We make small metal and plastic parts on our own press, moulding, die-casting and wire lines, and want a finished product to fill them. We need the design of a wind-up walking toy robot with a sparking chest, in a retro style, for gift shops and adult collectors.

1. Volume is 200,000 a year, put together by hand on a line with small presses. Processes and suppliers are open.
2. It is a cheap gift. Cost comes before everything except that it works.
3. It steps along a smooth, dry indoor table, lifting its feet in turn, and doesn't fall over. It also stands by itself when run down.
4. One full winding gives at least 10 seconds of walking at an even pace, not a short rush.
5. It is wound by a key that stays on the toy. The key and all that it turns must take 0.08 N·m in the winding direction.
6. Sparks show in the chest while it walks. They must not burn the case, or come out through the chest. Anything that wears away to make them must be a standard bought item.
7. It fits a carton cell 160 mm high and 100 mm wide, with the arms in any position.
8. It weighs no more than 125 g.
9. Each arm can be set by hand to point down, forwards or up, and stays there while the toy walks.
10. People hold it by the legs to wind it. A foot must take a push of 20 N, forwards or back, without damage.
11. Owners won't open or repair it, so nothing inside may need their care.

**Design reasoning**

**What the legs and the spring have to do**

At the 125 g limit the toy weighs 1.23 N, and at each step all of it hangs on one crank. That is the running load. The handling load is larger: 20 N at a foot, 82.6 mm below the hip. The spark maker also takes power all the time, so the spring has to be sized for both jobs at the end of its run, when it is weakest.

**Standing on one foot**

The soles start 13.6 mm from the middle. Swaying the body over each foot in turn would need about 11° of roll with the centre of mass at 70 mm (atan 13.6/70), which invites a fall. Soles that both reach past the middle would collide. Instead each foot gets two prongs, at its front and rear, which reach under the body to 8.4 mm past the middle. Their flat undersides end at 7.7 mm, which leaves about 6° before the toy tips inward. The tips stand 0.4 mm lower than the sole, so they land first and tip the toy toward the sole's wide side.

**A crank above, a rod below**

Each leg hangs on a crank pin and slides on a fixed rod 33.4 mm below the crankshaft. The foot then goes round an oval. A second crank in place of the rod would keep the soles level, but adds a shaft, gears and two cranks, and the stroke is only twice the throw.

With a 3 mm throw the feet lift 6 mm against each other. The rod magnifies the stroke to 2 × 3 × 49.2/33.4 = 8.8 mm. The prongs pass each other with an estimated 1.3 mm, and 0.4 mm with all play taken up; this must be tried.

With its crank at the bottom, a pushed foot loads the rod with 20 × 82.6/30.4 = 54 N, 13.65 mm outside the plate's middle. At 3.4 mm diameter that is 191 MPa; cold-drawn C10C yields at about 300. A 2 mm rod throughout would see about 940 MPa and bend, so only the short length inside the leg's slot is 2 mm.

**Spring and gears**

The mainspring is 8 × 0.2 mm ribbon. It gives about 7.6 N·mm a turn and goes in with 4.9 turns on it, so five turns of the key raise it from 37 to 75 N·mm. At 75 N·mm the strip is stressed to 6 × 75/(8 × 0.2²) = 1,400 MPa, which calls for hard spring steel.

A main gear of 55 teeth drives a crank pinion of 15, which leaves 20 N·mm at the crank when wound and 10 at the end. Lifting takes 1.23 × 3 = 3.7 N·mm. The flint takes 3.4 to 6.9, for friction of 0.4 to 0.8. So a clean flint leaves a margin, and a rough one stops the walk slightly early. A pinion of 12 would walk further but leave 8.1 N·mm, too little once bearings and governor have their share. A 4 mm throw would add 1.2 N·mm of lifting. We keep 15 teeth and 3 mm.

**An even pace, and sparks**

Without a brake the spring would run off in a rush. The crank drives a faster shaft through 40 and 8 teeth. A fan there is useless: at 400 rpm and 8 mm radius it moves at 0.34 m/s, and the air pushes 2 cm² with about 0.00001 N. A six-toothed star wheel that rocks a weighted steel pallet works at this speed, because each turn reverses the weight 12 times. We estimate that it holds the crank to 81 rpm at most.

The same shaft carries a 16 mm wheel of hard strip with 44 sharp teeth. A 2.3 × 5 mm lighter flint is the only bought part. A sprung lever presses it on with about 0.2 N.

**A body that sparks can't melt**

Moulded halves would be a little lighter, 1.5 against 2.0 kg/m² for a 1.4 mm ABS wall and 0.25 mm steel. But sparks fly against the inside, so head and torso are two drawn shells of 0.25 mm tinned DC01. The rear one laps 1 mm into the front one. A red 0.2 mm PET film closes the 10.6 × 4 mm chest slot.

**Frame without screws**

Two 0.5 mm DC01 plates stand 12 mm apart and carry every shaft in plain holes. Three bars bent up from the right plate set the distance, and their tabs fold over the left one. Eight more tabs hold the shells. Screws and spacers would do the same with more pieces and more time on the line.

**Key and arms**

The key sits on a 2 mm square C45 wire. At 80 N·mm its shear stress is 80/(0.208 × 2³) = 48 MPa, where C45 yields at about 200. Two sprung pawls slip in winding and drive in running, so the key turns back as the toy walks. The arms hold in the shoulder holes by four sprung fingers each.

The wire crosses the left arm's path. That arm can still point down, forwards and up, but has to go round by the back.

**How the pieces are made**

At 200,000 a year dedicated tools pay for themselves.
- Shells, plates, wheels, pallet, flint lever and key wing are stamped or drawn.
- Limbs, ears and crest are moulded in ABS with walls and draft that suit it. The limbs are open on the inner side, which hides the opening.
- Pins and round shafts are headed from C10C wire. Those that run in the plates are case-hardened.
- Pinions and winding hub are die-cast in zinc round their shafts, which saves a press fit.
- The cranks are zinc too, pressed on flats that set them half a turn apart.

There are no cables or hoses.

**Putting it together**

The right plate lies on a nest. Guide rod, crankshaft, winding hub, cased spring, spark shaft, pallet and flint lever stand in it. Their pointed ends have different lengths, so the left plate finds them one at a time. The flint spring goes in once the frame is shut, and the pivots get a drop of oil. Then come cranks, legs, pins and retainers. The frame goes into the front shell; ears and arms are laid in the seam; the rear shell closes over them. The crest snaps in, the film is glued on, and the key is pressed on and staked. Folded tabs aren't meant to be reopened.

**Check against the brief**

1. 200,000 a year: the processes suit it; every piece we make comes from a press, mould, die or wire machine. The line's time for each toy is still to be worked out.
2. Cost: not costed. Pieces, tools and handwork must be priced before tools are ordered.
3. Walking without a fall, and standing when run down: to be tested. The prongs' small passing gap is the risk.
4. 10 seconds: to be tested. Five key turns make 18.3 crank turns, or 13.6 s at 81 rpm. A rough flint or thin ribbon shortens this. The pace isn't even yet: the spring's torque halves, and the governor's speed falls with its root, by 1 − √(37/75) = 30% or more. A longer ribbon, put in with more turns on it, would flatten this.
5. 0.08 N·m at the key: wire calculated; the wing's grip, the hub and the spring's inner hook to be tested. There is no slip clutch, so a key forced backwards can bend the pawls. Their strength has to be calculated, and an arrow added beside the key.
6. Sparks: to be tested, both whether 0.2 N at 0.34 m/s makes enough and whether the film scorches. The flint is standard.
7. Carton cell: met, 145 mm high with an arm straight up and 88 mm wide over key and raised arm.
8. 125 g: estimated at 115 g, to be weighed.
9. Arms: all three positions are reached. Their hold is to be tested, since ABS fingers relax with time.
10. 20 N at a foot: rod calculated at 191 MPa; legs, cranks and gears to be tested.
11. No care by owners: the mechanism is oiled once, and a life test must show that this is enough. The flint wears out and isn't replaced; we have to ask the buyer how many windings it should last.

One more trade-off: with front tabs at the belt only, nothing but the crest would tie the front shell to the rear one higher up. If a peg broke, the head would gape, and its 0.25 mm steel edges could cut a finger. So each plate has a second front tab, folded over the chest 6 mm below the slot, where it shows. Above these tabs the head still relies on the crest and on the stiffness of the shells. A drop test with the crest left off must show that the seam stays shut.

design.py (build123d, millimetres) builds the pieces and their assembly, and ends with product, the parts list, where each made piece names the folder of its shop programs. Its other words: bodies: what moves as one, the first standing still; joins: how the copies of a body hold; joints: a tree, each at 0 in the pose drawn; stops: copies that meet at the end of a range; loops: pins that close a linkage; couples: gears, screws, belts and cables; followers: pushed along until they touch; springs: their two ends; order: each copy with the way it comes from, and how far; show: about six seconds of the product at work; along: threaded on before the wire is fixed; pushed: stays until it is moved on; bends: pressed aside as the other moves; yearly: how many are made in a year; spec: the ratings, loads, sizes and flows of such a product; drives: what moves each axis; balances: it walks, flies, swims or balances. Part 1 of 2:

FILE: design.py
"""Wind-up walking tin robot with a sparking chest. Left and right are the robot's own: left is +x, the front is -y.

Pieces that turn about a left-right axis are drawn in side view: their x is the robot's y, their y is up, and their z points to its left.
"""
import functools
import math

from build123d import *


# ---- Shells; all heights are with the body upright
TIN = 0.25  # tinplate
SEAM_LAP = 1.0  # the rear shell nests in the front one
NEST = TIN + 0.25  # leaves 0.25 a side at the mouth, and 0.15 at the end of the lap, where both drafts count
SEAM_LIP = (0.8, 7)  # the front shell's rim stands further back at the hem, and takes the rear shell first
SHELL_DRAFT = 3
HEM_Z, CROWN_Z = 47.7, 136.5
WAIST, COLLAR = (25.5, 64), (29.5, 103.6)  # half width and height at both ends of the flank
HEAD_X = 21
# Lines round a shell, from hem to crown. Seam: half width, height, blend. Face: depth, height, half width and sag of its arch.
SEAM_LINES = [(20, HEM_Z, 0), (23.9, HEM_Z, 2.5), (24.9, 61, 1), (*WAIST, 1), (*COLLAR, 2.8), (19.5, 108.8, 1.2),
              (HEAD_X, 112, 1.6), (HEAD_X, 128.3, 2), (16.6, 129.3, 1), (11.5, 134.2, 3), (5.5, CROWN_Z, 2.6), (2, CROWN_Z, 0)]
FRONT_LINES = [(16.5, HEM_Z, 18, 0.4), (20.5, HEM_Z, 19, 0.5), (21.3, 61.5, 20, 0.4), (22.4, 63.5, 21, 0.3), (23.1, 102, 23, 0.3), (16.6, 105.3, 12, 2),
               (19, 112, 13.5, 1.6), (19, 127.3, 13.5, 1.3), (15.8, 130, 10, 1.8), (11.5, 134.4, 5.6, 1.4), (5.5, CROWN_Z, 2.6, 0.7), (2, CROWN_Z, 0.9, 0.25)]
REAR_LINES = [(17, HEM_Z, 17.5, 1), (21.3, HEM_Z, 19, 1.2), (22, 61.5, 20, 1.2), (23.3, 64, 20.5, 1.2), (24, 100, 23, 1), (18.7, 104.5, 11, 2.3),
              (20.2, 110, 12, 2.8), (20.2, 126.5, 12, 2.8), (16.3, 129.8, 8.5, 2.1), (11.5, 134, 5.6, 1.4), (5.5, CROWN_Z, 2.6, 0.7), (2, CROWN_Z, 0.9, 0.25)]
FLANK_TILT = math.degrees(math.atan2(COLLAR[0] - WAIST[0], COLLAR[1] - WAIST[1]))
RELIEF_TAPER = 50
SHIELD = [(0, 72), (23.6, 80), (23.6, 101.5)]  # half of the chest shield's foot
SHIELD_DEPTH, SHIELD_RISE = 23.7, 1.8
WINDOW_Z, WINDOW, PANEL, PANEL_RISE = 92.8, (10.6, 4), (19, 8), 0.5
FILM, FILM_T = (17.4, 6.4), 0.2
DIALS = [(16.7, 70.7, 10.5), (5.2, 68, 5.6)]  # half spacing, height, diameter
DIAL_DEPTH, DIAL_RISE = 22.3, 0.9
VISOR, VISOR_Z, VISOR_DEPTH, VISOR_ARCH = (30, 10.5), 120.2, 19.6, 60
LEG_OPENING = (43, 30)
TAB_W, TAB_FOLD, TAB_SLOT = 4.2, 3.8, (0.8, 4.6)
FRONT_TABS, REAR_TABS = [57], [70.3, 87.6]
CHEST_TAB_Z, CHEST_TAB_PLAY = 82.5, 0.2  # on the flat of the shield; the plates stay that far off the sheet there, so that the lower tabs seat the shell

# ---- Ears and crest
EAR_X, EAR_Z, EAR_L, EAR_D = 25.9, 119.7, 20.8, 6
EAR_BAND, EAR_NECK, EAR_NOTCH = 6.6, 4.4, 4.6
CREST_L, CREST_W, CREST_H, CREST_ARCH = 18, 5.8, 3.1, 28
PEG_Y, PEG_HOLE, PEG_D = 5.5, 3.6, 3.4
CREST_Z, CREST_TILT = CROWN_Z + 0.1, 2.6  # it lies on both crowns, and the rear one is lower
EAR_WEB, EAR_NECK_L = 2, 3.6
PEG_L, PEG_T, PEG_CATCH, PEG_BARB, BARB_T, BARB_W = 12, 1.4, 1.7, 0.6, 0.9, 2

# ---- Arms
SHOULDER_Z, ARM_GAP = 90.5, 0.2
DRUM_D, DRUM_H, CAP_D, CAP_H = 23, 8.4, 21, 11.2
DISH_D, DISH_DEPTH, BUTTON_D = 15.4, 0.7, 7.8
UPPER_ARM, UPPER_ARM_BACK, FOREARM, FOREARM_AHEAD = 22.5, 40.5, 21.3, 9
LIMB_W, LIMB_H, ELBOW_D, ELBOW_H = (16, 14, 13), 5.8, 13.2, 8.2
STRAPS = {-90: [(8.5, 18), (2.5, 15.5)], 90: [(8.5, 21), (6, 20.5)]}  # along the front and rear edges of upper arm and forearm
HAND_W, HAND_L, HAND_H, WRIST = 16.4, 17.8, 7.8, 4.5
CLAW_SLIT = (2.8, 8)
ARM_WALL, FINGER_W = 1.3, 4
SHOULDER_HOLE, SHOULDER_STEP = 9, 0.4  # its front half is that much smaller and its rear half larger: the front shell grips the arms while the rear one goes on
FINGER_T, FINGER_TAPER, FINGER_GRIP, BARB = 1.4, 3, 0.2, 0.5

# ---- Legs, as they stand on the floor
DRAFT = 0.6
LEG_WALL = 1.4
LEG_IN, LEG_OUT, FOOT_IN, FOOT_OUT, SOLE_OUT = 7.6, 19.9, 13.6, 31.3, 34.4
SOLE_L, SOLE_T = 49.6, 2.8
FOOT = [(-22.5, 1), (-21.7, 11), (-2.5, 22.2), (21.5, 13), (22.6, 1)]
INSTEP_R, FOOT_LEAN = 16, 13
PRONG_L, PRONG_W, PRONG_T, PRONG_TIP_R = 22, 5, 2.4, 0.7
PRONG_DROP = 0.4  # the tips land first and tip the toy toward the sole's wide side
SHIN = [(-11.5, 28), (-12.6, 10), (15.6, 10), (12.2, 28)]
LEG_RIM = [(FOOT_IN, -5), (FOOT_IN, 11), (LEG_IN, 16.8), (LEG_IN, 50), (10.6, 55), (10.6, 95)]  # the open inner side: out from the middle, height
LEG_NECK, HIP_Z, HIP_R = 58, 82.6, 5.8
SLOT_FOOT = 43.6  # the lower end of the guide slot
KNEE_Z, KNEE_D, KNEE_H, KNEE_TOP = 30.5, 16, 2.6, 35
RIVET_D, RIVET_H, RIVET_PITCH = 1, 0.3, 2.2

# ---- Key
KEY_AT = Vector(-3.6, 67.6)
ARBOR, KEY_END, KEY_NOTCH = 2, 46.4, 6.4
KEY_NOTCH_L = 1 - 2 * KEY_AT.X  # between the centres of its round ends, across the seam
WING_L, WING_W, WING_R, WING_T = 21, 11, 4.5, 1
WING_BAND, WING_SLIT = 5.2, 0.1  # the middle band, and where the outer ones are lanced from it
WING_PRESS, ARBOR_LUG = 0.03, (0.45, 1, 0.6)  # a side; height, width and length of the lugs that lock the middle band

# ---- Gait: 6 of lift, 5.1 degrees of swing each way and 14 of advance to a turn of the crank
GUIDE_Y, GUIDE_Z, GUIDE_D = -0.8, 51, 2  # the legs hang that far ahead of the seam, which centres the toy's weight over its feet
THROW = 3
PIN_D, PIN_PLAY, BOSS_IN, BOSS_D = 2.8, 0.2, 10.1, 5.4
LEG_PLAY = (0.1, 0.3)  # endwise: on the side to which the toy's weight tips the leg, and on the other

# ---- Clockwork: 3.7 gait cycles and 18 turns of the spark wheel to one turn of the key
MODULE, PRESSURE_ANGLE, SHIFT = 0.5, 20, 0.3
MAIN_TEETH, CRANK_PINION_TEETH, CRANK_WHEEL_TEETH, PINION_TEETH = 55, 15, 40, 8
WHEEL_BACKLASH, PINION_BACKLASH, PINION_TOPPING = 0.1, 0.03, 0.1
TO_CRANK, TO_SPARK = 74, 156  # the way from each axis to the next
DEPTHING = 0.05  # the axes stand closer by as much as the teeth push each pivot aside in its hole
WHEEL_T, CRANK_WHEEL_X, SEAT_PLAY, STAKE = 0.5, -5.45, 0.04, (0.7, 1.2, 0.3)  # a wheel sits on a square, against a shoulder, under four staked lugs
CRANK_SQUARE, SPARK_SQUARE, STAR_SQUARE, SEAT_R, SEAT_DRAFT = 3.9, 4, 3, 0.5, 0.5
CRANK_PINION_L, SHROUD, PINION_L, PINION_BODY_D = 2, (8.8, 0.7), 2.8, 5.8
SHAFT_D, CRANKSHAFT_D, CRANK_FLAT, PRESS = 1.5, 2.5, 0.6, 0.04  # the flat lies that far from the axis
PIVOT_PLAY, END_PLAY = 0.1, 0.15
CRANK_R, CRANK_T, PIN_TIP_D, PIN_HEAD = 2.8, 3.15, 2, (5, 1)
ROD_D, PILLAR_D, ROD_TIP_D = 3.4, 4.2, 1.6  # the guide rod out to the legs, between the plates, and under a retainer
RETAINER_D, RETAINER_T = 5, 0.8

# ---- Frame
PLATE_T, PLATE_IN = 0.5, 6
PLATE_X, PLATE_OUT = PLATE_IN + PLATE_T / 2, PLATE_IN + PLATE_T
BAR_W, BAR_TAB_W, BAR_TAB_FOLD, BEND_R, FOLD_R, RELIEF, TAB_TIP_R = 6, 3, 2, 0.5, 0.25, 0.8, 1.1
ANCHOR_Y, TOP_BAR_AT = 12, (19.2, 93.5)
PLATE_BOTTOM = [(-6, 48), (4, 48), (17, 55)]
PLATE_TOP = [(11, 96), (-2.4, 111.3), (-13.4, 108.5), (-14.5, 96)]
PLATE_FRONT = [(-17, 72), (-17, 64)]  # between the chest tab and the lower one
PLATE_WINDOW = [(10.5, 61.5), (16.5, 61.5), (16.5, 89), (6, 89), (6, 80), (10.5, 73)]  # lightens the plates, and lets the oil can in
PLATE_WAIST, SEAT = 19.5, 5  # the plates touch the shells only this far to each side of a tab
SHOULDER = PLATE_IN - END_PLAY  # where shafts end their run between the plates
# The pointed pivots end at these steps, so that the left plate takes them one at a time; those on the right stand in the assembly nest.
HUB_END, EAR_END, SPARK_END, PALLET_END = 8, 7.2, 8.6, 9.2

# ---- Spring motor
JOURNAL_D, SPRING_DRUM_D, GEAR_SEAT_D, RATCHET_SQUARE = 4.4, 8, 6.6, 4.7
DRUM_X, MAIN_GEAR_T = -2.8, 0.8
GEAR_SEAT_L = MAIN_GEAR_T + 0.1
HUB_SLOT = (1.65, -0.15, 1.05)  # its floor, the side that the hook pulls on, and the other side
SPRING_W, SPRING_T, SPRING_PITCH, SPRING_HALF_TURNS, HOOK_R = 8, 0.2, 0.45, 36, 1
SPRING_WOUND = 4.9  # turns as drawn, at the end of the walk, at 7.6 N mm each; 5 more coil it tight, at 75 N mm
CASE_D, CASE_T, CASE_R, CASE_NOTCH = 25.6, 0.3, 0.6, (0.6, 5.8)  # the spring's tail leaves by the notch
RATCHET_T, RATCHET_R, RATCHET_OPENINGS = 0.3, 11.4, 8
PAWL_AT, PAWL_W, PAWL_ROOT, PAWL_KNEE, PAWL_TIP, PAWL_RISE, PAWL_BEND_R = 7.2, 1.6, -7.5, 0, 2.6, 11, 1.5

# ---- Governor: a star wheel on the spark shaft rocks a weighted pallet
STAR_TEETH, STAR_R, STAR_ROOT, STAR_FILLET, STAR_T, STAR_X = 6, 7.6, 5.2, 0.4, 1.2, 3.65
PALLET_SPAN, TO_PALLET, PALLET_SWING = 11, 43, 9
NOSE_AT, NOSE_W, PALLET_ELBOW, PALLET_ARM_W = 7.4, 1.5, 10.2, 2.2  # the noses stand a tooth and a half apart, 0.85 inside the teeth's reach
PALLET_T, PALLET_HUB_D, PALLET_SEAT_D, PALLET_SHAFT_D, PALLET_COLLAR_D = 1.5, 6, 2.5, 2.3, 3.8
BOB_AT, TO_BOB, BOB_D, PALLET_FILLET = 20.5, -41, 12.6, 0.6

# ---- Sparks
SPARK_R, SPARK_TEETH, SPARK_TOOTH, SPARK_FALL = 8, 44, 0.4, 15  # the sparks fly at that angle down to the window
FLINT_D, FLINT_L = 2.3, 5  # a lighter flint
FLINT_REACH, FLINT_OUT, FLINT_COLLAR, PIVOT_EAR, PIVOT_HOLE = 11, 3.3, 0.6, 1, 1.3
FLINT_SPRING_AT, FLINT_SPRING_D, FLINT_SPRING_WIRE, FLINT_SPRING_FITTED, FLINT_SPRING_FREE = 5.5, 3.6, 0.25, 6, 11  # 0.43 N, and half of it at the flint
DIMPLE_D, DIMPLE_H = 1.6, 0.6

# ---- Pose
CRANK_ANGLE = 29  # the left throw, from straight back
KEY_ANGLE = 27
RIGHT_ARM_ANGLE = -51
LEFT_ARM_RANGE = (-22, 288)  # until it meets the key arbor


def polar(r, degrees, at=(0, 0)):
    return Vector(at) + Vector(r, 0).rotate(Axis.Z, degrees)


def tan(degrees):
    return math.tan(math.radians(degrees))


def heading(v):
    return math.degrees(math.atan2(v.Y, v.X))


GUIDE_AT = Vector(GUIDE_Y, GUIDE_Z)
CRANK_AT = polar(MODULE * (MAIN_TEETH + CRANK_PINION_TEETH) / 2 - DEPTHING, TO_CRANK, KEY_AT)
SPARK_AT = polar(MODULE * (CRANK_WHEEL_TEETH + PINION_TEETH) / 2 - DEPTHING, TO_SPARK, CRANK_AT)
PALLET_AT = polar(PALLET_SPAN, TO_PALLET, SPARK_AT)
LEFT_PIN, RIGHT_PIN = polar(THROW, CRANK_ANGLE, CRANK_AT), polar(-THROW, CRANK_ANGLE, CRANK_AT)
LEFT_SWING, RIGHT_SWING = heading(LEFT_PIN - GUIDE_AT) - 90, heading(RIGHT_PIN - GUIDE_AT) - 90
GUIDE_SPAN = (CRANK_AT - GUIDE_AT).length
SHOULDER_X = WAIST[0] + (SHOULDER_Z - WAIST[1]) * tan(FLANK_TILT)
LEFT_SHOULDER = Plane((SHOULDER_X, 0, SHOULDER_Z), (0, 1, 0), (1, 0, -tan(FLANK_TILT)))
RIGHT_SHOULDER = Plane((-SHOULDER_X, 0, SHOULDER_Z), (0, 1, 0), (1, 0, tan(FLANK_TILT)))


# ---------------------------------------------------------------- Shells
def shell_line(seam, face, side):
    """Sixteen points from seam to seam, on five spans: flank, corner, arch, corner, flank."""
    (width, z_seam, _), (depth, z_face, arch, sag) = seam, face
    lean, slope = tan(SHELL_DRAFT), 2 * sag / arch
    start, end = Vector(width + 2 * lean, -2), Vector(arch, depth - sag)
    y = (end.Y - slope * (width - arch)) / (1 - slope * lean)
    apex = Vector(width - lean * y, y)
    foot = apex + (start - apex).normalized() * min((apex - end).length, y - 0.8)
    corner = Edge.make_bezier(foot, foot + (apex - foot) * 0.58, end + (apex - end) * 0.58, end)
    half = [*(start + (foot - start) * (k / 3) for k in range(3)), foot, corner @ (1 / 3), corner @ (2 / 3), end, Vector(arch / 3, depth - sag / 9)]
    half = [Vector(p.X, side * p.Y, z_seam + (z_face - z_seam) * min(max(p.Y, 0) / end.Y, 1) ** 2) for p in half]
    return half + [Vector(-p.X, p.Y, p.Z) for p in reversed(half)]


def mix(a, b, share):
    return [p + (q - p) * share for p, q in zip(a, b)]


def shell_section(line, upward, side, inset):
    """A closed section through the line, moved inward by inset. upward: the way the skin runs on from each point."""
    normals = [(line[min(j + 1, 15)] - line[max(j - 1, 0)]).cross(way).normalized() * side for j, way in enumerate(upward)]
    points = [p - n * inset for p, n in zip(line, normals)]
    behind = Vector(0, -side * (2 + points[0].X), points[0].Z)
    spans = [points[j:j + 4] for j in range(0, 15, 3)] + [[points[-1], behind, points[0]]]
    return Wire([Edge.make_spline(span, parameters=list(range(len(span)))) for span in spans])


@functools.cache
def shell_skin(side, inset):
    """The front (-1) or rear (+1) half of head and torso, moved inward by inset: straight runs between the lines, and a blend at each."""
    lines = [shell_line(seam, face, side) for seam, face in zip(SEAM_LINES, FRONT_LINES if side < 0 else REAR_LINES)]
    runs = [[q - p for p, q in zip(a, b)] for a, b in zip(lines, lines[1:])]
    hem, crown = shell_section(lines[0], runs[0], side, inset), shell_section(lines[-1], runs[-1], side, inset)
    faces, last = [Face(hem), Face(crown)], hem
    for line, before, after, (*_, blend) in zip(lines[1:], runs, runs[1:], SEAM_LINES[1:]):
        into, out = ([way * (blend * 16 / sum(w.length for w in run)) for way in run] for run in (before, after))
        enter, leave = [p - way for p, way in zip(line, into)], [p + way for p, way in zip(line, out)]
        bend = [shell_section(mix(mix(enter, line, k), mix(line, leave, k), k), mix(into, out, k), side, inset) for k in (0, 0.5, 1)]
        faces += Shell.make_loft([last, bend[0]], ruled=True).faces() + Shell.make_loft(bend).faces()
        last = bend[-1]
    return Solid(Shell(faces + Shell.make_loft([last, crown], ruled=True).faces())).fix()


def dome_radius(diameter, rise):
    return (diameter ** 2 / 4 + rise ** 2) / (2 * rise)


@functools.cache
def front_form(inset):
    """The front half with its pressed relief: chest shield, window panel, dials and visor."""
    slant = inset / math.cos(math.radians(RELIEF_TAPER))
    with BuildPart() as visor:
        with BuildSketch(Plane.XZ.offset(VISOR_DEPTH - 4)):
            with Locations((0, VISOR_Z)):
                SlotOverall(*(size + 3 - 2 * inset for size in VISOR))
        extrude(amount=4.5, taper=30)
        with Locations((0, VISOR_ARCH - VISOR_DEPTH, VISOR_Z)):
            Cylinder(VISOR_ARCH - inset, 30, rotation=(0, 0, 90), mode=Mode.INTERSECT)
    with BuildPart() as chest:
        with BuildSketch(Plane.XZ.offset(SHIELD_DEPTH - SHIELD_RISE)) as shield:
            Polygon(*SHIELD, *((-x, z) for x, z in SHIELD[:0:-1]), align=None)
            fillet(shield.vertices(), 4)
            if inset:
                offset(amount=-slant)
        extrude(amount=SHIELD_RISE - inset, taper=RELIEF_TAPER)
        fillet(chest.faces().sort_by(Axis.Y)[0].edges(), 1 - inset)
        with BuildSketch(Plane.XZ.offset(SHIELD_DEPTH - inset)):
            with Locations((0, WINDOW_Z)):
                grown = PANEL_RISE * tan(RELIEF_TAPER) - inset * tan(45 - RELIEF_TAPER / 2)
                RectangleRounded(PANEL[0] + 2 * grown, PANEL[1] + 2 * grown, 1 + grown)
        extrude(amount=PANEL_RISE, taper=RELIEF_TAPER)
    with BuildPart() as form:
        add(shell_skin(-1, inset))
        add([visor.part, chest.part])
        for x, z, diameter in DIALS:
            radius = dome_radius(diameter, DIAL_RISE)
            with BuildPart(mode=Mode.PRIVATE) as dial:
                with BuildSketch(Plane.XY):
                    with Locations((0, radius - DIAL_RISE - DIAL_DEPTH)):
                        Circle(radius - inset)
                    with Locations((0, 1 - DIAL_DEPTH)):
                        Rectangle(diameter, 5, align=(Align.MIN, Align.MAX), mode=Mode.INTERSECT)
                revolve(axis=Axis.Y)
            with Locations((x, 0, z), (-x, 0, z)):
                add(dial.part)
    return form.part


def beyond_rim(side):
    """What is trimmed off a shell at the seam."""
    low, high, (lip, lip_h) = HEM_Z - 40, CROWN_Z + 40, SEAM_LIP
    rim = [(lip, low), (lip, HEM_Z + lip_h), (0, HEM_Z + lip_h + lip), (0, high)] if side < 0 else [(-SEAM_LAP, low), (-SEAM_LAP, high)]
    with BuildPart() as scrap:
        with BuildSketch(Plane.YZ):
            Polygon(*rim, (-side * 40, high), (-side * 40, low), align=None)
        extrude(amount=65, both=True)
    return scrap.part


def seam_notches(side):
    """Half of the holes for the arms and of the squares for the ears, cut straight across through both flanks."""
    with BuildPart() as notches:
        with BuildSketch(Plane.YZ):
            with Locations((-side * SEAM_LAP, SHOULDER_Z)):
                SlotCenterToCenter(2 * SEAM_LAP, SHOULDER_HOLE + side * SHOULDER_STEP)
            if side < 0:
                with Locations((0.8, SHOULDER_Z)):  # a ramp for the fingers as they cross the seam
                    Circle(SHOULDER_HOLE / 2 + 0.15)
            with Locations((0, EAR_Z)):
                RectangleRounded(EAR_NOTCH, EAR_NOTCH, 0.3)
        extrude(amount=65, both=True)
    return notches.part


def pierce_shell(side, tabs):
    """The cuts that both shells have: notches, leg opening, peg hole and tab slots."""
    with BuildPart() as punches:
        add(seam_notches(side))
        with BuildSketch(Plane.XY.offset(HEM_Z - 1)):
            RectangleRounded(*LEG_OPENING, 2)
        extrude(amount=3)
        with Locations((0, side * PEG_Y, CROWN_Z)):
            Cylinder(PEG_HOLE / 2, 6)
        with BuildSketch(Plane.XZ.offset(-side * 22)):
            with Locations([(hand * PLATE_X, z) for hand in (-1, 1) for z in tabs]):
                RectangleRounded(*TAB_SLOT, 0.2)
        extrude(amount=4, both=True)
    return punches.part


def make_front_shell():
    with BuildPart() as shell:
        add(front_form(0))
        add(beyond_rim(-1), mode=Mode.SUBTRACT)
        add(front_form(TIN), mode=Mode.SUBTRACT)
        add(pierce_shell(-1, [*FRONT_TABS, CHEST_TAB_Z]), mode=Mode.SUBTRACT)
        with BuildSketch(Plane.XZ.offset(SHIELD_DEPTH)):
            with Locations((0, WINDOW_Z)):
                RectangleRounded(*WINDOW, 0.3)
        extrude(amount=2, both=True, mode=Mode.SUBTRACT)
        with BuildSketch(Plane.YZ.offset(WAIST[0])):
            with Locations((0, KEY_AT.Y)):
                SlotCenterToCenter(KEY_NOTCH_L, KEY_NOTCH)
        extrude(amount=3, both=True, mode=Mode.SUBTRACT)
    return shell.part


def make_rear_shell():
    with BuildPart() as shell:
        add(shell_skin(1, NEST))
        add(beyond_rim(1), mode=Mode.SUBTRACT)
        add(shell_skin(1, NEST + TIN), mode=Mode.SUBTRACT)
        add(pierce_shell(1, REAR_TABS), mode=Mode.SUBTRACT)
    return shell.part


def make_window_film():
    with BuildPart() as film:
        with BuildSketch():
            RectangleRounded(*FILM, 0.5)
        extrude(amount=FILM_T)
    return film.part


# ---------------------------------------------------------------- Ears and crest
def make_ear_bar():
    """Both ears on one bar. Its square necks lie in the seam's notches, and its cones bear on the head."""
    head = HEAD_X + 0.15
    with BuildPart() as ear:
        with BuildSketch(Plane.XZ):
            with BuildLine():
                band = Polyline((0, 0), (EAR_BAND / 2, 0), (EAR_BAND / 2 - 0.05, 0.5), (EAR_D / 2, 0.7), (EAR_D / 2 - 0.1, 2.1), (EAR_D / 2 - 0.3, 2.3))
                flank = Bezier(band @ 1, (EAR_D / 2 - 0.65, EAR_L / 4 + 0.6), (1.3, EAR_L / 2 - 1))
                TangentArc((0, EAR_L / 2), flank @ 1, tangent=(1, 0))
                Line((0, EAR_L / 2), (0, 0))
            make_face()
            mirror(about=Plane.XZ)
        revolve(axis=Axis.Z)
    with BuildPart() as stem:
        with BuildSketch():
            Polygon((head, 0), (EAR_X - 1, 0), (EAR_X - 1, 1.5), (EAR_X - 2.8, 1.7), (head + 0.3, 2.7), (head, 2.7), align=None)
        revolve(axis=Axis.X)
        with Locations((EAR_X, 0)):
            add(ear.part)
    with BuildPart() as bar:
        with BuildSketch():
            Rectangle(2 * head - 6, EAR_BAND)
        extrude(amount=EAR_WEB / 2, taper=1, both=True)
        with BuildSketch():
            with GridLocations(2 * head - EAR_NECK_L + 0.2, 0, 2, 1):
                Rectangle(EAR_NECK_L, EAR_NECK)
        extrude(amount=EAR_NECK / 2, taper=1, both=True)
        with PolarLocations(0, 2):
            add(stem.part)
    return bar.part


def make_crest():
    """Its two pegs hold the halves of the head together. From the tip of each a long barb springs out under the sheet."""
    inner, outer = PEG_Y - PEG_D / 2, PEG_Y + PEG_HOLE / 2 + PEG_BARB
    with BuildPart() as peg:
        with BuildSketch():
            Polygon((PEG_Y, 0.3), (inner, 0.3), (inner, 1.6 - PEG_L), (PEG_Y - 0.7, 0.1 - PEG_L), (PEG_Y, 0.1 - PEG_L), align=None)
        revolve(axis=Axis((PEG_Y, 0, 0), (0, 1, 0)))
        split(bisect_by=Plane.YZ.offset(inner + PEG_T), keep=Keep.BOTTOM)
    with BuildPart() as crest:
        with BuildSketch(Plane.ZY):
            with BuildLine():
                Bezier((-CREST_W / 2, 0), (-CREST_W / 4, CREST_H * 4 / 3), (CREST_W / 4, CREST_H * 4 / 3), (CREST_W / 2, 0))
                Line((CREST_W / 2, 0), (-CREST_W / 2, 0))
            make_face()
        revolve(axis=Axis((0, -CREST_ARCH, 0), (0, 0, -1)), revolution_arc=25)
        with BuildSketch(Plane.ZX.offset(-1.7)):
            RectangleRounded(CREST_W + 5.5, CREST_L + 1.2, 5.3)
        extrude(amount=5.5, taper=28, mode=Mode.INTERSECT)
        add(peg.part)
        with BuildSketch():
            fork, slit = 1.6 - PEG_L, inner + PEG_T + 0.8
            Polygon((inner + 0.5, fork), (PEG_Y - 0.3, -PEG_L), (PEG_Y + 0.4, -PEG_L), (slit + BARB_T, fork - 0.3), (outer, -PEG_CATCH - 0.4),
                    (outer, -PEG_CATCH), (outer - BARB_T, -PEG_CATCH + 0.25), (slit, fork), align=None)
        extrude(amount=BARB_W / 2, both=True)
        mirror(about=Plane.YZ)
    return crest.part


# ---------------------------------------------------------------- Arms
ELBOW = polar(UPPER_ARM, UPPER_ARM_BACK - 90)
HAND = Location(polar(FOREARM, -90 - FOREARM_AHEAD, ELBOW), -FOREARM_AHEAD)


def rivet():
    """A moulded rivet head, on a short shank that sinks into its face."""
    with BuildPart() as head:
        with BuildSketch(Plane.XZ):
            with BuildLine():
                Polyline((0, RIVET_H), (0, -0.3), (RIVET_D / 2 + 0.1, -0.3), (RIVET_D / 2 - 0.05, 0.08))
                TangentArc((0, RIVET_H), (RIVET_D / 2 - 0.05, 0.08), tangent=(1, 0))
            make_face()
        revolve(axis=Axis.Z)
    return head.part


def limb_edge(turn, inset):
    """The front (-90) or rear (90) edge of the limb at shoulder, elbow and wrist."""
    upper, fore = UPPER_ARM_BACK - 90, -90 - FOREARM_AHEAD
    mitre = 1 / math.cos(math.radians(upper - fore) / 2)
    stations = [((0, 0), upper, 1), (ELBOW, (upper + fore) / 2, mitre), (HAND.position, fore, 1)]
    return [polar((width / 2 - inset) * stretch, way + turn, at) for width, (at, way, stretch) in zip(LIMB_W, stations)]


def hand_outline(inset):
    with BuildSketch() as hand:
        with BuildLine():
            r, tip = HAND_W / 2, WRIST - HAND_L
            ThreePointArc((-r, tip + r), (0, tip), (r, tip + r))
            Line((r, tip + r), (r - 0.6, WRIST - 2.2))
            ThreePointArc((r - 0.6, WRIST - 2.2), (0, WRIST), (0.6 - r, WRIST - 2.2))
            Line((0.6 - r, WRIST - 2.2), (-r, tip + r))
        make_face()
        fillet(hand.vertices().group_by(Axis.Y)[-1], 2.2)
        if inset:
            offset(amount=-inset)
    return hand.sketch


def arm_form(inset):
    """Drum, limb and hand as one solid. With the wall as inset it is the room inside."""
    with BuildPart() as form:
        with BuildSketch() as limb:
            Polygon(*limb_edge(-90, inset), *limb_edge(90, inset)[::-1], align=None)
            fillet(limb.vertices().sort_by(Axis.X)[-1], LIMB_W[1] / 2 - inset)
        extrude(amount=LIMB_H - inset, taper=1.5)
        if inset:
            fillet(form.faces().sort_by(Axis.Z)[-1].edges(), 0.4)
        with BuildSketch():
            add(hand_outline(inset).moved(HAND))
        extrude(amount=HAND_H - inset, taper=1.5)
        fillet(form.faces().sort_by(Axis.Z)[-1].edges(), 0.3 if inset else 0.5)
        with BuildSketch(Plane.XZ) as drum:
            if inset:
                r = DRUM_D / 2 - inset
                Polygon((0, 0), (r, 0), (r - 0.3, DRUM_H - inset), (r - 2, CAP_H - DISH_DEPTH - inset), (0, CAP_H - DISH_DEPTH - inset), align=None)
            else:
                Polygon((0, 0), (DRUM_D / 2, 0), (DRUM_D / 2 - 0.3, DRUM_H), (CAP_D / 2, DRUM_H), (CAP_D / 2 - 0.1, CAP_H), (DISH_D / 2, CAP_H),
                        (DISH_D / 2 - 0.1, CAP_H - DISH_DEPTH), (BUTTON_D / 2, CAP_H - DISH_DEPTH), (BUTTON_D / 2 - 0.6, CAP_H - 0.2), (0, CAP_H - 0.2), align=None)
                fillet(drum.vertices().group_by(Axis.Y)[-1].sort_by(Axis.X)[-1], 2)
                fillet(drum.vertices().group_by(Axis.X)[-2], 0.5)
        revolve(axis=Axis.Z)
        with BuildSketch(Plane(ELBOW, (1, 0, 0), (0, -1, 0))):
            with BuildLine():
                r, top = ELBOW_D / 2 - inset, ELBOW_H - inset
                Polyline((0, top), (0, 3), (r, 3), (r - 0.15, top - 1.1))
                TangentArc((0, top), (r - 0.15, top - 1.1), tangent=(1, 0))
            make_face()
        revolve(axis=Axis(ELBOW, (0, 0, 1)))
    return form.part


CATCH_Z = -ARM_GAP - NEST - TIN - 0.3  # the barbs' catching face, behind both shells


def finger_r(z):
    """The snap fingers flare toward their barbs. They are drawn free; the shoulder hole presses them in, and their friction keeps the arm's pose."""
    return SHOULDER_HOLE / 2 + FINGER_GRIP - (z + ARM_GAP + NEST + TIN) * tan(FINGER_TAPER)


def finger_cross():
    """The tapered cross in which the fingers and their windows lie."""
    with BuildPart() as cross:
        with BuildSketch(Plane.XY.offset(CAP_H + 0.5)):
            Rectangle(DISH_D - 0.6, FINGER_W)
            Rectangle(FINGER_W, DISH_D - 0.6)
        extrude(amount=-CAP_H - 4, taper=FINGER_TAPER)
    return cross.part


def finger_windows():
    """The mould forms the barbs through these four openings in the drum."""
    top = CAP_H + 0.5
    with BuildPart() as windows:
        with BuildSketch(Plane.XZ):
            Polygon((finger_r(CATCH_Z), CATCH_Z), (DISH_D, CATCH_Z), (DISH_D, top), (finger_r(top), top), align=None)
        revolve(axis=Axis.Z)
        add(finger_cross(), mode=Mode.INTERSECT)
    return windows.part


@functools.cache
def make_left_arm():
    root, tip = CAP_H - DISH_DEPTH - ARM_WALL / 2, CATCH_Z - 1.8
    with BuildPart() as fingers:
        with BuildSketch(Plane.XZ):
            barb = finger_r(CATCH_Z) + BARB
            Polygon((finger_r(tip) - FINGER_T, tip), (barb - BARB - FINGER_GRIP - 0.15, tip), (barb - 0.02, CATCH_Z - 0.5), (barb, CATCH_Z), (finger_r(CATCH_Z), CATCH_Z),
                    (finger_r(root), root), (finger_r(root) - FINGER_T, root), align=None)
        revolve(axis=Axis.Z)
        add(finger_cross(), mode=Mode.INTERSECT)
    with BuildPart() as arm:
        add(arm_form(0))
        for turn, spans in STRAPS.items():  # a riveted strap along each edge
            edge = limb_edge(turn, 1.15)
            for a, b, (first, last) in zip(edge, edge[1:], spans):
                strap = Location(a + Vector(0, 0, LIMB_H), heading(b - a))
                with BuildSketch(Plane(strap * Pos((first + last) / 2, 0, -0.2))):
                    Rectangle(last - first + 2, 1.6)
                extrude(amount=0.5, taper=10)
                with Locations([strap * Pos(first + 0.8 + 1.8 * k, 0, 0.3) for k in range(int((last - first) / 1.8))]):
                    add(rivet())
        with BuildSketch(Plane(HAND * Pos(0, 0, HAND_H))):
            add(hand_outline(0.9))
            with Locations((0, WRIST - HAND_L)):
                SlotCenterToCenter(2 * CLAW_SLIT[1], CLAW_SLIT[0], rotation=90, mode=Mode.SUBTRACT)
        extrude(amount=0.7, taper=10)
        with Locations(HAND * Pos(0, 0, HAND_H + 0.7)):
            add(scale(rivet(), 2.6, mode=Mode.PRIVATE))
        add(arm_form(ARM_WALL), mode=Mode.SUBTRACT)
        add(finger_windows(), mode=Mode.SUBTRACT)
        add(fingers.part)
    return arm.part


def make_right_arm():
    return mirror(make_left_arm(), about=Plane.XY)


# ---------------------------------------------------------------- Legs
THIGH = [(SHIN[-1][0], LEG_NECK), (9, HIP_Z - 4), (3, HIP_Z + HIP_R), (-HIP_R, HIP_Z + HIP_R), (-HIP_R, HIP_Z - HIP_R), (0, HIP_Z - HIP_R),
         (0, LEG_NECK), (SHIN[0][0], LEG_NECK)]
FOOT_SIDE = Plane((0, SOLE_T, FOOT_OUT), (1, 0, 0), (0, tan(FOOT_LEAN), 1))


def foot_outline():
    with BuildSketch() as foot:
        Polygon(*FOOT[::-1], align=None)
        fillet(foot.vertices().sort_by(Axis.Y)[-1], INSTEP_R)
        fillet(foot.vertices().filter_by_position(Axis.Y, 10, 14), 2)
    return foot.sketch


def leg_form(inset):
    """Foot and leg as one solid; above the guide slot the leg passes behind the key arbor. With the wall as inset it is the room inside."""
    with BuildPart() as foot:
        with BuildSketch(Plane.XY.offset(LEG_IN - 1)):
            add(foot_outline())
            if inset:
                offset(amount=-inset)
        extrude(amount=FOOT_OUT - LEG_IN + 3, taper=DRAFT)
        split(bisect_by=FOOT_SIDE.offset(-inset), keep=Keep.BOTTOM)
        fillet(foot.faces().sort_by(Axis.Z)[-1].edges().filter_by_position(Axis.Y, 0 if inset else 2, 30), 0.4 if inset else 0.7)
    with BuildPart() as knee:
        radius = dome_radius(KNEE_D, KNEE_H)
        with Locations((0.5, KNEE_Z, LEG_OUT + KNEE_H - radius)):
            Sphere(radius - inset, rotation=(90, 0, 0))
        split(bisect_by=Plane.XY.offset(LEG_OUT - inset - 0.2))
        split(bisect_by=Plane((0, KNEE_TOP - inset, LEG_OUT), z_dir=(0, 1, 0.2)), keep=Keep.BOTTOM)
    with BuildPart() as form:
        with BuildSketch(Plane.XY.offset(LEG_IN - 1)) as leg:
            Polygon(*SHIN, *THIGH, align=None)
            fillet(leg.vertices().filter_by_position(Axis.Y, 27, 29), 30)
            fillet(leg.vertices().filter_by_position(Axis.Y, HIP_Z - 6, 95).filter_by(lambda v: abs(v.X) > 1), 3.5)
            fillet(leg.vertices().filter_by_position(Axis.Y, LEG_NECK - 1, LEG_NECK + 1).sort_by(Axis.X)[0], 2.5)
            fillet(leg.vertices().filter_by(lambda v: abs(v.X) < 0.01 and v.Y < HIP_Z), 0.6)
            if inset:
                offset(amount=-inset)
        extrude(amount=LEG_OUT - LEG_IN + 1 - inset, taper=DRAFT)
        fillet(form.faces().sort_by(Axis.Z)[-1].edges().filter_by_position(Axis.Y, 11 + inset, 95), 0.4 if inset else 0.5)
        add([foot.part, knee.part])
    return form.part


def inside_of_rim():
    with BuildPart() as inside:
        with BuildSketch(Plane.ZY):
            Polygon(*LEG_RIM[::-1], (-20, -5), (-20, 95), align=None)
        extrude(amount=45, both=True)
    return inside.part


PRONG_Y = SOLE_L / 2 - PRONG_W / 2 - 0.2
PRONG_SECTIONS = [(FOOT_IN, 0, PRONG_W, PRONG_T, 1), (FOOT_IN - PRONG_L, -PRONG_DROP, PRONG_W - 1.2, PRONG_T - 0.5, 0.85)]  # place, underside, width, height, corner


def prong():
    with BuildPart() as part:
        for x, underside, width, height, corner in PRONG_SECTIONS:
            with BuildSketch(Plane.XY.offset(x)):
                with Locations((0, underside)):
                    RectangleRounded(width, height, corner, align=(Align.CENTER, Align.MIN))
        loft(ruled=True)
        fillet(part.faces().sort_by(Axis.Z)[0].edges(), PRONG_TIP_R)
    return part.part


@functools.cache
def make_left_leg():
    with BuildPart() as sole:
        with BuildSketch(Plane.XY.offset(FOOT_IN)):
            Rectangle(SOLE_L, SOLE_T + 0.2, align=(Align.CENTER, Align.MIN))
        extrude(amount=SOLE_OUT - FOOT_IN, taper=DRAFT)
        fillet(sole.faces().sort_by(Axis.Z)[-1].edges().filter_by(lambda e: e.length < 5), 2.4)
        fillet(sole.faces().sort_by(Axis.Y)[-1].edges().filter_by_position(Axis.Z, FOOT_IN + 1, 50), 1.2)
    seam = Wire(foot_outline().face().outer_wire().offset_2d(-1.9).edges().filter_by_position(Axis.Y, 5, 30))
    count = round(seam.length / RIVET_PITCH)
    studs = [p for p in (seam @ (k / count) for k in range(count + 1)) if p.Y > SOLE_T + 1]
    instep = foot_outline().face().outer_wire().offset_2d(0.9)
    count = round(instep.length / RIVET_PITCH)
    ankle = [p for p in (instep @ (k / count) for k in range(count)) if -10.5 < p.X < 12.5 and p.Y > 10]
    with BuildPart() as leg:
        add([leg_form(0), sole.part])
        with Locations([Pos(p.X, p.Y, FOOT_OUT - (p.Y - SOLE_T) * tan(FOOT_LEAN)) * Rot(-FOOT_LEAN, 0, 0) for p in studs], [Pos(p.X, p.Y, LEG_OUT) for p in ankle]):
            add(rivet())
        add([leg_form(LEG_WALL), inside_of_rim()], mode=Mode.SUBTRACT)
        with Locations((-PRONG_Y, 0), (PRONG_Y, 0)):
            add(prong())
        with BuildSketch(Plane.XY.offset(LEG_OUT - LEG_WALL)):  # crank boss
            with Locations((0, HIP_Z)):
                Circle(BOSS_D / 2)
        extrude(amount=BOSS_IN - LEG_OUT + LEG_WALL, taper=DRAFT)
        add([hip_bore(), guide_slot()], mode=Mode.SUBTRACT)
    return leg.part


def hip_bore():
    """Narrowest next to the crank, where the pin bears the load without bending."""
    with BuildPart() as bore:
        with Locations((0, HIP_Z, BOSS_IN)):
            Cone((PIN_D + PIN_PLAY) / 2, (PIN_D + PIN_PLAY) / 2 + 0.09, LEG_OUT - BOSS_IN, align=(Align.CENTER, Align.CENTER, Align.MIN))
    return bore.part


def guide_slot():
    with BuildPart() as slot:
        with BuildSketch(Plane.XY.offset(LEG_OUT - LEG_WALL)):
            top = HIP_Z - GUIDE_SPAN + THROW + 0.5
            with Locations((0, (top + SLOT_FOOT) / 2)):
                SlotCenterToCenter(top - SLOT_FOOT, GUIDE_D + PIN_PLAY + 0.05, rotation=90)
        extrude(amount=LEG_WALL, taper=1)
    return slot.part


def make_right_leg():
    return mirror(make_left_leg(), about=Plane.XY)


# ---------------------------------------------------------------- Key
ARBOR_R = 0.4  # the corners of the drawn wire
WING_X, WING_RIM = KEY_END - WING_W / 2, (WING_W - WING_BAND) / 2 - WING_SLIT
WING_GRIP = 3.4  # half the length of the slits


def wing_side(reach):
    """What lies below the upper face of a band that rises over the arbor's corner; with negative reach, below its lower face."""
    face, rise = math.copysign(WING_T / 2, reach), (ARBOR - 2 * WING_PRESS + 2 * WING_T * (reach > 0)) / math.sqrt(2)
    with BuildSketch() as side:
        Polygon((-abs(reach), -5), (abs(reach), -5), (abs(reach), face), (rise - face, face), (0, rise), (face - rise, face), (-abs(reach), face), align=None)
        fillet(side.vertices().sort_by(Axis.Y)[-1], ARBOR_R + WING_T * (reach > 0))
        fillet(side.vertices().filter_by(lambda v: 1.2 < abs(v.X) < 3 and abs(v.Y - face) < 0.01), 0.4 + WING_T * (reach < 0))
    return side.sketch


def make_key_wing():
    """Three bands, formed to alternate sides, are a tight fit on the square arbor."""
    with BuildPart() as wing:
        with BuildSketch(Plane.XZ):
            RectangleRounded(WING_L, WING_W, WING_R)
            with GridLocations(0, WING_BAND + WING_SLIT, 1, 2):
                Rectangle(2 * WING_GRIP, WING_SLIT, mode=Mode.SUBTRACT)
            Rectangle(2 * WING_GRIP, WING_W, mode=Mode.SUBTRACT)
        extrude(amount=WING_T / 2, both=True)
        band = wing_side(WING_GRIP) - wing_side(-WING_GRIP)
        for k in (-1, 0, 1):
            with BuildSketch(Plane.XY.offset(k * (WING_W - WING_RIM) / 2)):
                add(band, rotation=180 * k)
            extrude(amount=(WING_RIM if k else WING_BAND) / 2, both=True)
    return wing.part


def make_key_arbor(staked=True):
    """Square wire. With the wing on, a punch pushes a lug up from its corner against each edge of the middle band."""
    with BuildPart() as arbor:
        with BuildSketch(Plane.XY.offset(-PLATE_X)):
            RectangleRounded(ARBOR, ARBOR, ARBOR_R)
        extrude(amount=KEY_END + PLATE_X)
        if staked:
            corner, (height, width, length) = (ARBOR / 2 - ARBOR_R) * math.sqrt(2) + ARBOR_R, ARBOR_LUG
            for side in (-1, 1):
                edge = Plane(polar(corner, 135) + Vector(0, 0, WING_X + side * WING_BAND / 2), (0, 0, side), polar(side, 225))
                with BuildSketch(edge):
                    Polygon((0, -height), (length, -height), (length / 2, height), (0, height), align=None)
                extrude(amount=width / 2, both=True)
                with BuildSketch(edge):  # the punch's notch
                    Polygon((length, -height), (length + 1.4, 0.1), (length * 0.7, 0.1), align=None)
                extrude(amount=ARBOR / 2, both=True, mode=Mode.SUBTRACT)
    return arbor.part

# ---------------------------------------------------------------- Gears
def gear_outline(teeth, shift, backlash, topping=0):
    """Involute teeth, the first on +x."""
    pitch, alpha = MODULE * teeth / 2, math.radians(PRESSURE_ANGLE)
    base, root, tip = pitch * math.cos(alpha), pitch + MODULE * (shift - 1.25), pitch + MODULE * (shift + 1) - topping
    thickness = MODULE * (math.pi / 2 + 2 * shift * math.tan(alpha)) - backlash

    def half_angle(r):
        pressure = math.acos(min(base / r, 1))
        return math.degrees(thickness / (2 * pitch) + math.tan(alpha) - alpha - math.tan(pressure) + pressure)

    low, step = max(base, root), 360 / teeth
    radii = (low, (low + tip) / 2, tip)
    edges = []
    for k in range(teeth):
        for side in (-1, 1):
            flank = [polar(r, k * step + side * half_angle(r)) for r in radii]
            edges.append(Edge.make_three_point_arc(*flank))
            if root < base:
                edges.append(Edge.make_line(flank[0], polar(root, k * step + side * half_angle(base))))
        edges.append(Edge.make_three_point_arc(*(polar(tip, k * step + side * half_angle(tip)) for side in (-1, 0, 1))))
        edges.append(Edge.make_three_point_arc(*(polar(root, k * step + turn) for turn in (half_angle(low), step / 2, step - half_angle(low)))))
    return Face(Wire.combine(edges)[0])


def square_seat(size, start, end):
    """A wheel's seat, which narrows from its shoulder."""
    with BuildPart() as seat:
        for z in (start, end):
            with BuildSketch(Plane.XY.offset(z)):
                narrowed = size - 2 * abs(z - start) * tan(SEAT_DRAFT)
                RectangleRounded(narrowed, narrowed, SEAT_R)
        loft(ruled=True)
    return seat.part


def stakes(size, face, side):
    """Four lugs, pushed out of the square's flats over that face of a wheel."""
    with BuildPart() as lugs:
        with Locations((0, 0, face + side * STAKE[2] / 2)):
            with PolarLocations(size / 2, 4):
                Box(*STAKE)
    return lugs.part


def make_crank_pinion(staked=True):
    """Cast round the crankshaft's knurl: teeth, a shroud, and the wheel's square, whose end stands on the right plate in assembly."""
    shoulder = CRANK_WHEEL_X + WHEEL_T
    with BuildPart() as pinion:
        with BuildSketch(Plane.XY.offset(shoulder)):
            Circle(SHROUD[0] / 2)
        extrude(amount=SHROUD[1], taper=3)
        with BuildSketch(Plane.XY.offset(shoulder + SHROUD[1])):
            add(gear_outline(CRANK_PINION_TEETH, SHIFT, PINION_BACKLASH, PINION_TOPPING))
        extrude(amount=CRANK_PINION_L)
        add(square_seat(CRANK_SQUARE, shoulder, CRANK_WHEEL_X - STAKE[2] - 0.05))
        if staked:
            add(stakes(CRANK_SQUARE, CRANK_WHEEL_X, -1))
        Cylinder(CRANKSHAFT_D / 2, 2 * PLATE_OUT, mode=Mode.SUBTRACT)
    return pinion.part


def make_pinion(staked=True):
    """Cast round its shaft's knurl: teeth, and a square for the spark wheel and for the star wheel. Its ends run against the plates."""
    with BuildPart() as pinion:
        with BuildSketch(Plane.XY.offset(-SHOULDER)):
            add(gear_outline(PINION_TEETH, SHIFT, PINION_BACKLASH, PINION_TOPPING))
        extrude(amount=PINION_L)
        with BuildSketch(Plane.XY.offset(PINION_L - SHOULDER)):
            Circle(PINION_BODY_D / 2)
        extrude(amount=SHOULDER - PINION_L - WHEEL_T / 2, taper=2)
        add([square_seat(SPARK_SQUARE, -WHEEL_T / 2, STAR_X), square_seat(STAR_SQUARE, STAR_X, SHOULDER)])
        if staked:
            add([stakes(SPARK_SQUARE, WHEEL_T / 2, 1), stakes(STAR_SQUARE, STAR_X + STAR_T, 1)])
        Cylinder(SHAFT_D / 2, 2 * PLATE_OUT, mode=Mode.SUBTRACT)
    return pinion.part


def make_crank_wheel():
    with BuildPart() as wheel:
        with BuildSketch():
            add(gear_outline(CRANK_WHEEL_TEETH, -SHIFT, WHEEL_BACKLASH))
            RectangleRounded(CRANK_SQUARE + SEAT_PLAY, CRANK_SQUARE + SEAT_PLAY, SEAT_R, mode=Mode.SUBTRACT)
            with PolarLocations(6, 6):
                Circle(1.5, mode=Mode.SUBTRACT)
        extrude(amount=WHEEL_T)
    return wheel.part


def make_main_gear():
    """It turns freely on the winding hub; the pawls catch in its openings."""
    catch = PAWL_KNEE + PAWL_BEND_R * math.sin(math.radians(PAWL_RISE)) + PAWL_TIP * math.cos(math.radians(PAWL_RISE)) + 0.05
    with BuildPart() as gear:
        with BuildSketch():
            add(gear_outline(MAIN_TEETH, -SHIFT, WHEEL_BACKLASH))
            Circle((GEAR_SEAT_D + PIVOT_PLAY) / 2, mode=Mode.SUBTRACT)
            with PolarLocations(0, RATCHET_OPENINGS):
                with Locations((PAWL_AT, catch)):
                    RectangleRounded(PAWL_W + 1, PAWL_TIP + 0.5, 0.4, align=(Align.CENTER, Align.MAX), mode=Mode.SUBTRACT)
        extrude(amount=MAIN_GEAR_T)
    return gear.part


def make_spark_wheel():
    """Hard strip with file teeth, left sharp as blanked; their upright faces lead and cut the flint."""
    step = 360 / SPARK_TEETH
    with BuildPart() as wheel:
        with BuildSketch():
            tooth = [(SPARK_R, -0.08), (SPARK_R, 0), (SPARK_R - SPARK_TOOTH, 0), (SPARK_R - SPARK_TOOTH, 0.2)]
            Polygon(*(polar(r, (k + turn) * step) for k in range(SPARK_TEETH) for r, turn in tooth), align=None)
            RectangleRounded(SPARK_SQUARE + SEAT_PLAY, SPARK_SQUARE + SEAT_PLAY, SEAT_R, mode=Mode.SUBTRACT)
        extrude(amount=WHEEL_T)
    return wheel.part


# ---------------------------------------------------------------- Shafts and cranks
CRANK_IN = PLATE_OUT + END_PLAY
CRANK_OUT = CRANK_IN + CRANK_T
PIN_SEAT = LEG_OUT + LEG_PLAY[0]
ROD_SHOULDER, RETAINER_X = LEG_OUT - LEG_WALL - LEG_PLAY[0], LEG_OUT + LEG_PLAY[1]
PALLET_X = STAR_X + (STAR_T - PALLET_T) / 2
CHAMFER, POINT = 0.3, (0.45, 0.8)  # a pivot's point: across and along


def shaft_profile(start, *steps, lead=(CHAMFER, CHAMFER)):
    """Half the outline of a headed shaft. Each step is a diameter and where it ends; both ends have a lead-in."""
    starts = [start, *(end for _, end in steps)]
    points = [(diameter / 2, z) for (diameter, end), begin in zip(steps, starts) for z in (begin, end)]
    (first, _), (last, end), (across, along) = points[0], points[-1], lead
    return [(0, start), (first - across, start), (first, start + along), *points[1:-1], (last, end - along), (last - across, end), (0, end)]


def both_ends(*steps):
    """The start and the steps of a shaft that is alike on both sides of its middle."""
    return -steps[-1][1], *((diameter, -end) for (diameter, _), (_, end) in zip(steps[:0:-1], steps[-2::-1])), *steps


PINION_SHAFT = shaft_profile(*both_ends((SHAFT_D, SPARK_END)), lead=POINT)
PALLET_SHAFT = shaft_profile(-PALLET_END, (SHAFT_D, -SHOULDER), (PALLET_SHAFT_D, PALLET_X - 0.5), (PALLET_SEAT_D, PALLET_X + PALLET_T), (PALLET_COLLAR_D, SHOULDER),
                             (SHAFT_D, PALLET_END), lead=POINT)
CRANKSHAFT = shaft_profile(*both_ends((CRANKSHAFT_D, CRANK_OUT)), lead=(CHAMFER, 0.5))
GUIDE_ROD = shaft_profile(*both_ends((PILLAR_D, PLATE_IN - 0.05), (ROD_D, ROD_SHOULDER), (GUIDE_D, RETAINER_X), (ROD_TIP_D, RETAINER_X + RETAINER_T + 0.7)))
CRANK_PIN = shaft_profile(CRANK_IN + 0.25 - PIN_SEAT, (PIN_TIP_D, CRANK_OUT - PIN_SEAT), (PIN_D, 0), (PIN_HEAD[0], PIN_HEAD[1]))


def revolved(profile):
    with BuildPart() as part:
        with BuildSketch(Plane.XZ):
            Polygon(*profile, align=None)
        revolve(axis=Axis.Z)
    return part.part


def make_pinion_shaft():
    """Case-hardened, and knurled only inside the pinion."""
    return revolved(PINION_SHAFT)


def make_pallet_shaft():
    """Case-hardened; the pallet is pressed on its knurl up to the collar."""
    return revolved(PALLET_SHAFT)


def make_crankshaft():
    """Case-hardened, and knurled only inside the pinion. Two opposed flats set the cranks half a turn apart, and end in the shoulders that stop them."""
    with BuildPart() as shaft:
        add(revolved(CRANKSHAFT))
        with Locations(Rot(0, 0, 0), Rot(0, 180, 0)):
            with Locations((CRANK_FLAT, 0, CRANK_IN)):
                Box(CRANKSHAFT_D, CRANKSHAFT_D, 2 * CRANK_T, align=(Align.MIN, Align.CENTER, Align.MIN), mode=Mode.SUBTRACT)
    return shaft.part


def make_crank_pin():
    """Its knurled tip is pressed into the crank up to the shoulder; its head keeps the leg on."""
    return revolved(CRANK_PIN)


def make_guide_rod():
    """A pillar between the plates. Its shoulders hold the legs out, and stop the retainers on its knurled tips."""
    return revolved(GUIDE_ROD)


def make_leg_retainer():
    with BuildPart() as washer:
        with BuildSketch():
            Circle(RETAINER_D / 2)
            Circle((ROD_TIP_D - PRESS) / 2, mode=Mode.SUBTRACT)
        extrude(amount=RETAINER_T)
    return washer.part


def crank_bores():
    with BuildSketch() as bores:
        Circle((CRANKSHAFT_D - PRESS) / 2)
        with Locations((CRANK_FLAT - PRESS / 2, 0)):
            Rectangle(CRANKSHAFT_D, CRANKSHAFT_D, align=(Align.MIN, Align.CENTER), mode=Mode.SUBTRACT)
        with Locations((THROW, 0)):
            Circle((PIN_TIP_D - PRESS) / 2)
    return bores.sketch


def make_crank():
    """The flat of its bore faces the pin."""
    with BuildPart() as crank:
        with BuildSketch():
            with Locations((THROW / 2 - 0.1, 0)):
                SlotCenterToCenter(THROW - 0.2, 2 * CRANK_R)
        extrude(amount=CRANK_T, taper=2)
        extrude(crank_bores(), amount=CRANK_T, mode=Mode.SUBTRACT)
        faces = crank.faces().sort_by(Axis.Z)
        chamfer(faces[0].inner_wires().sort_by(Axis.X)[0].edges() + faces[-1].inner_wires().sort_by(Axis.X)[-1].edges(), 0.15)
    return crank.part


# ---------------------------------------------------------------- Spring motor
HUB_ANGLE = KEY_ANGLE + 45
RATCHET_X = DRUM_X - GEAR_SEAT_L - RATCHET_T
FIRST_COIL = SPRING_DRUM_D / 2 + 0.15
CASE_X = DRUM_X + 0.15
CASE_H, CASE_HOLE = SHOULDER - CASE_X, SPRING_DRUM_D + 0.2
SPRING_X = CASE_X + CASE_T + 0.15
TAIL_DROP = FIRST_COIL + SPRING_HALF_TURNS * SPRING_PITCH / 2
HOOK_LEAD = math.degrees(math.asin(HOOK_R / (FIRST_COIL - HOOK_R)))  # from the hub's slot to where the first coil begins
HOOK_LEG, HOOK_RETURN = 1.25, 6.5  # the outer hook is longer than its way to the rear shell, so it can't back off its bar


def make_winding_hub(staked=True):
    """Cast round the key arbor: journals, the spring's drum with its slot, the gear's seat and the ratchet's square."""
    with BuildPart() as hub:
        with BuildSketch(Plane.XZ):
            journal, drum, seat = (d / 2 for d in (JOURNAL_D, SPRING_DRUM_D, GEAR_SEAT_D))
            across, along = POINT
            Polygon((0, -HUB_END), (journal - across, -HUB_END), (journal, along - HUB_END), (journal, DRUM_X - GEAR_SEAT_L), (seat, DRUM_X - GEAR_SEAT_L), (seat, DRUM_X),
                    (drum, DRUM_X), (drum - 0.15, SHOULDER - along), (drum - 0.15 - across, SHOULDER), (journal, SHOULDER), (journal, HUB_END - along),
                    (journal - across, HUB_END), (0, HUB_END), align=None)
        revolve(axis=Axis.Z)
        add(square_seat(RATCHET_SQUARE, DRUM_X - GEAR_SEAT_L, -SHOULDER))
        with BuildSketch(Plane.XY.offset(DRUM_X)) as slot:
            floor, pulled, back = HUB_SLOT
            Polygon((-floor, pulled), (-floor, back), (-drum - 1, back + 0.3), (-drum - 1, -2.5), (-drum + 0.5, -2.5), (-drum, pulled), align=None)
            fillet(slot.vertices().sort_by_distance((-drum, pulled))[0], HOOK_R - SPRING_T)
        extrude(amount=SHOULDER - DRUM_X, mode=Mode.SUBTRACT)
        add(make_key_arbor(staked=False), mode=Mode.SUBTRACT)
        if staked:
            add(stakes(RATCHET_SQUARE, RATCHET_X, -1))
    return hub.part


def case_form(inset):
    with BuildPart() as form:
        with Locations((0, 0, inset)):
            Cylinder(CASE_D / 2 - inset, CASE_H - inset, align=(Align.CENTER, Align.CENTER, Align.MIN))
        fillet(form.edges().sort_by(Axis.Z)[0], CASE_R + CASE_T - inset)
    return form.part


def make_spring_case():
    """The mainspring comes coiled in this cup and goes in run down. The cup floats on the hub; the left plate is its lid, and the spring's tail keeps it from turning."""
    with BuildPart() as case:
        add(case_form(0))
        add(case_form(CASE_T), mode=Mode.SUBTRACT)
        Hole(CASE_HOLE / 2)
        with Locations((CASE_NOTCH[0], 2 - CASE_D / 2, CASE_T + 0.05)):
            Box(CASE_NOTCH[1] - CASE_NOTCH[0], 3, SPRING_W + 1, align=(Align.MIN, Align.MAX, Align.MIN), mode=Mode.SUBTRACT)
    return case.part


def mainspring_bends():
    """The strip from its inner end: a length runs straight, (radius, degrees) turns to the left."""
    first = 450 - (HUB_ANGLE + 180) - HOOK_LEAD
    coils = [(FIRST_COIL + k * SPRING_PITCH / 2, 180 if k else first) for k in range(SPRING_HALF_TURNS)]
    tail = ANCHOR_Y + BAR_W / 2 - KEY_AT.X - math.sqrt((HOOK_R - SPRING_T / 2) ** 2 - PLATE_T ** 2 / 4)
    return [HOOK_LEG, (HOOK_R, 90 + HOOK_LEAD), *coils, tail, (HOOK_R, 180), HOOK_RETURN]


SPRING_START = polar((FIRST_COIL - HOOK_R) * math.cos(math.radians(HOOK_LEAD)) - HOOK_LEG, HUB_ANGLE + 180)


def make_mainspring():
    """Ribbon: one hook sits in the hub's slot, the other round the frame's lower bar."""
    with BuildPart() as spring:
        with BuildSketch():
            with BuildLine():
                here, way = SPRING_START, HUB_ANGLE + 180
                Line(*(polar(SPRING_T / 2, way + turn, here) for turn in (-90, 90)))
                for move in mainspring_bends():
                    sides = [polar(SPRING_T / 2, way + turn, here) for turn in (-90, 90)]
                    if isinstance(move, tuple):
                        radius, degrees = move
                        centre = polar(radius, way + 90, here)
                        for side in sides:
                            CenterArc(centre, (side - centre).length, way - 90, degrees)
                        here, way = polar(radius, way - 90 + degrees, centre), way + degrees
                    else:
                        for side in sides:
                            Line(side, polar(move, way, side))
                        here = polar(move, way, here)
                Line(*(polar(SPRING_T / 2, way + turn, here) for turn in (-90, 90)))
            make_face()
        extrude(amount=SPRING_W, dir=(0, 0, 1))
    return spring.part


def ratchet_outline(pawl_end):
    with BuildSketch() as plate:
        Circle(RATCHET_R)
        Rectangle(2 * PAWL_AT + PAWL_W, 2 * RATCHET_R + 1, mode=Mode.INTERSECT)
        with PolarLocations(0, 2):
            with Locations((PAWL_AT - PAWL_W / 2 - 0.5, PAWL_ROOT)):
                RectangleRounded(1, 20, 0.45, align=(Align.CENTER, Align.MIN), mode=Mode.SUBTRACT)
            with Locations((PAWL_AT, pawl_end)):
                Rectangle(PAWL_W + 1, 12, align=(Align.CENTER, Align.MIN), mode=Mode.SUBTRACT)
        RectangleRounded(RATCHET_SQUARE + SEAT_PLAY, RATCHET_SQUARE + SEAT_PLAY, SEAT_R, mode=Mode.SUBTRACT)
    return plate.sketch


def make_ratchet_plate():
    """Two sprung pawls with raised tips drive the main gear, and slip while the key is wound."""
    with BuildPart() as tip:
        with BuildSketch(Plane.XZ.offset(-PAWL_KNEE)):
            with Locations((PAWL_AT, RATCHET_T / 2)):
                Rectangle(PAWL_W, RATCHET_T)
        revolve(axis=Axis((0, PAWL_KNEE, RATCHET_T + PAWL_BEND_R), (1, 0, 0)), revolution_arc=PAWL_RISE)
        extrude(tip.faces().sort_by(Axis.Y)[-1], amount=PAWL_TIP)
    with BuildPart() as plate:
        extrude(ratchet_outline(PAWL_KNEE), amount=RATCHET_T)
        with PolarLocations(0, 2):
            add(tip.part)
    return plate.part


# ---------------------------------------------------------------- Governor
BOB = polar(BOB_AT, TO_BOB)


def make_star_wheel():
    """Its arched flanks rise at 36 degrees from root to tip, so that a tooth pushes a nose out and can't wedge on it."""
    step, middle = 360 / STAR_TEETH, math.sqrt(STAR_R * STAR_ROOT)
    with BuildPart() as star:
        with BuildSketch() as teeth:
            with BuildLine():
                for k in range(STAR_TEETH):
                    for side in (-1, 1):
                        ThreePointArc(polar(STAR_R, k * step), polar(middle, (k + side / 4) * step), polar(STAR_ROOT, (k + side / 2) * step))
            make_face()
            fillet(teeth.vertices(), STAR_FILLET)
            RectangleRounded(STAR_SQUARE + SEAT_PLAY, STAR_SQUARE + SEAT_PLAY, SEAT_R, mode=Mode.SUBTRACT)
        extrude(amount=STAR_T)
    return star.part
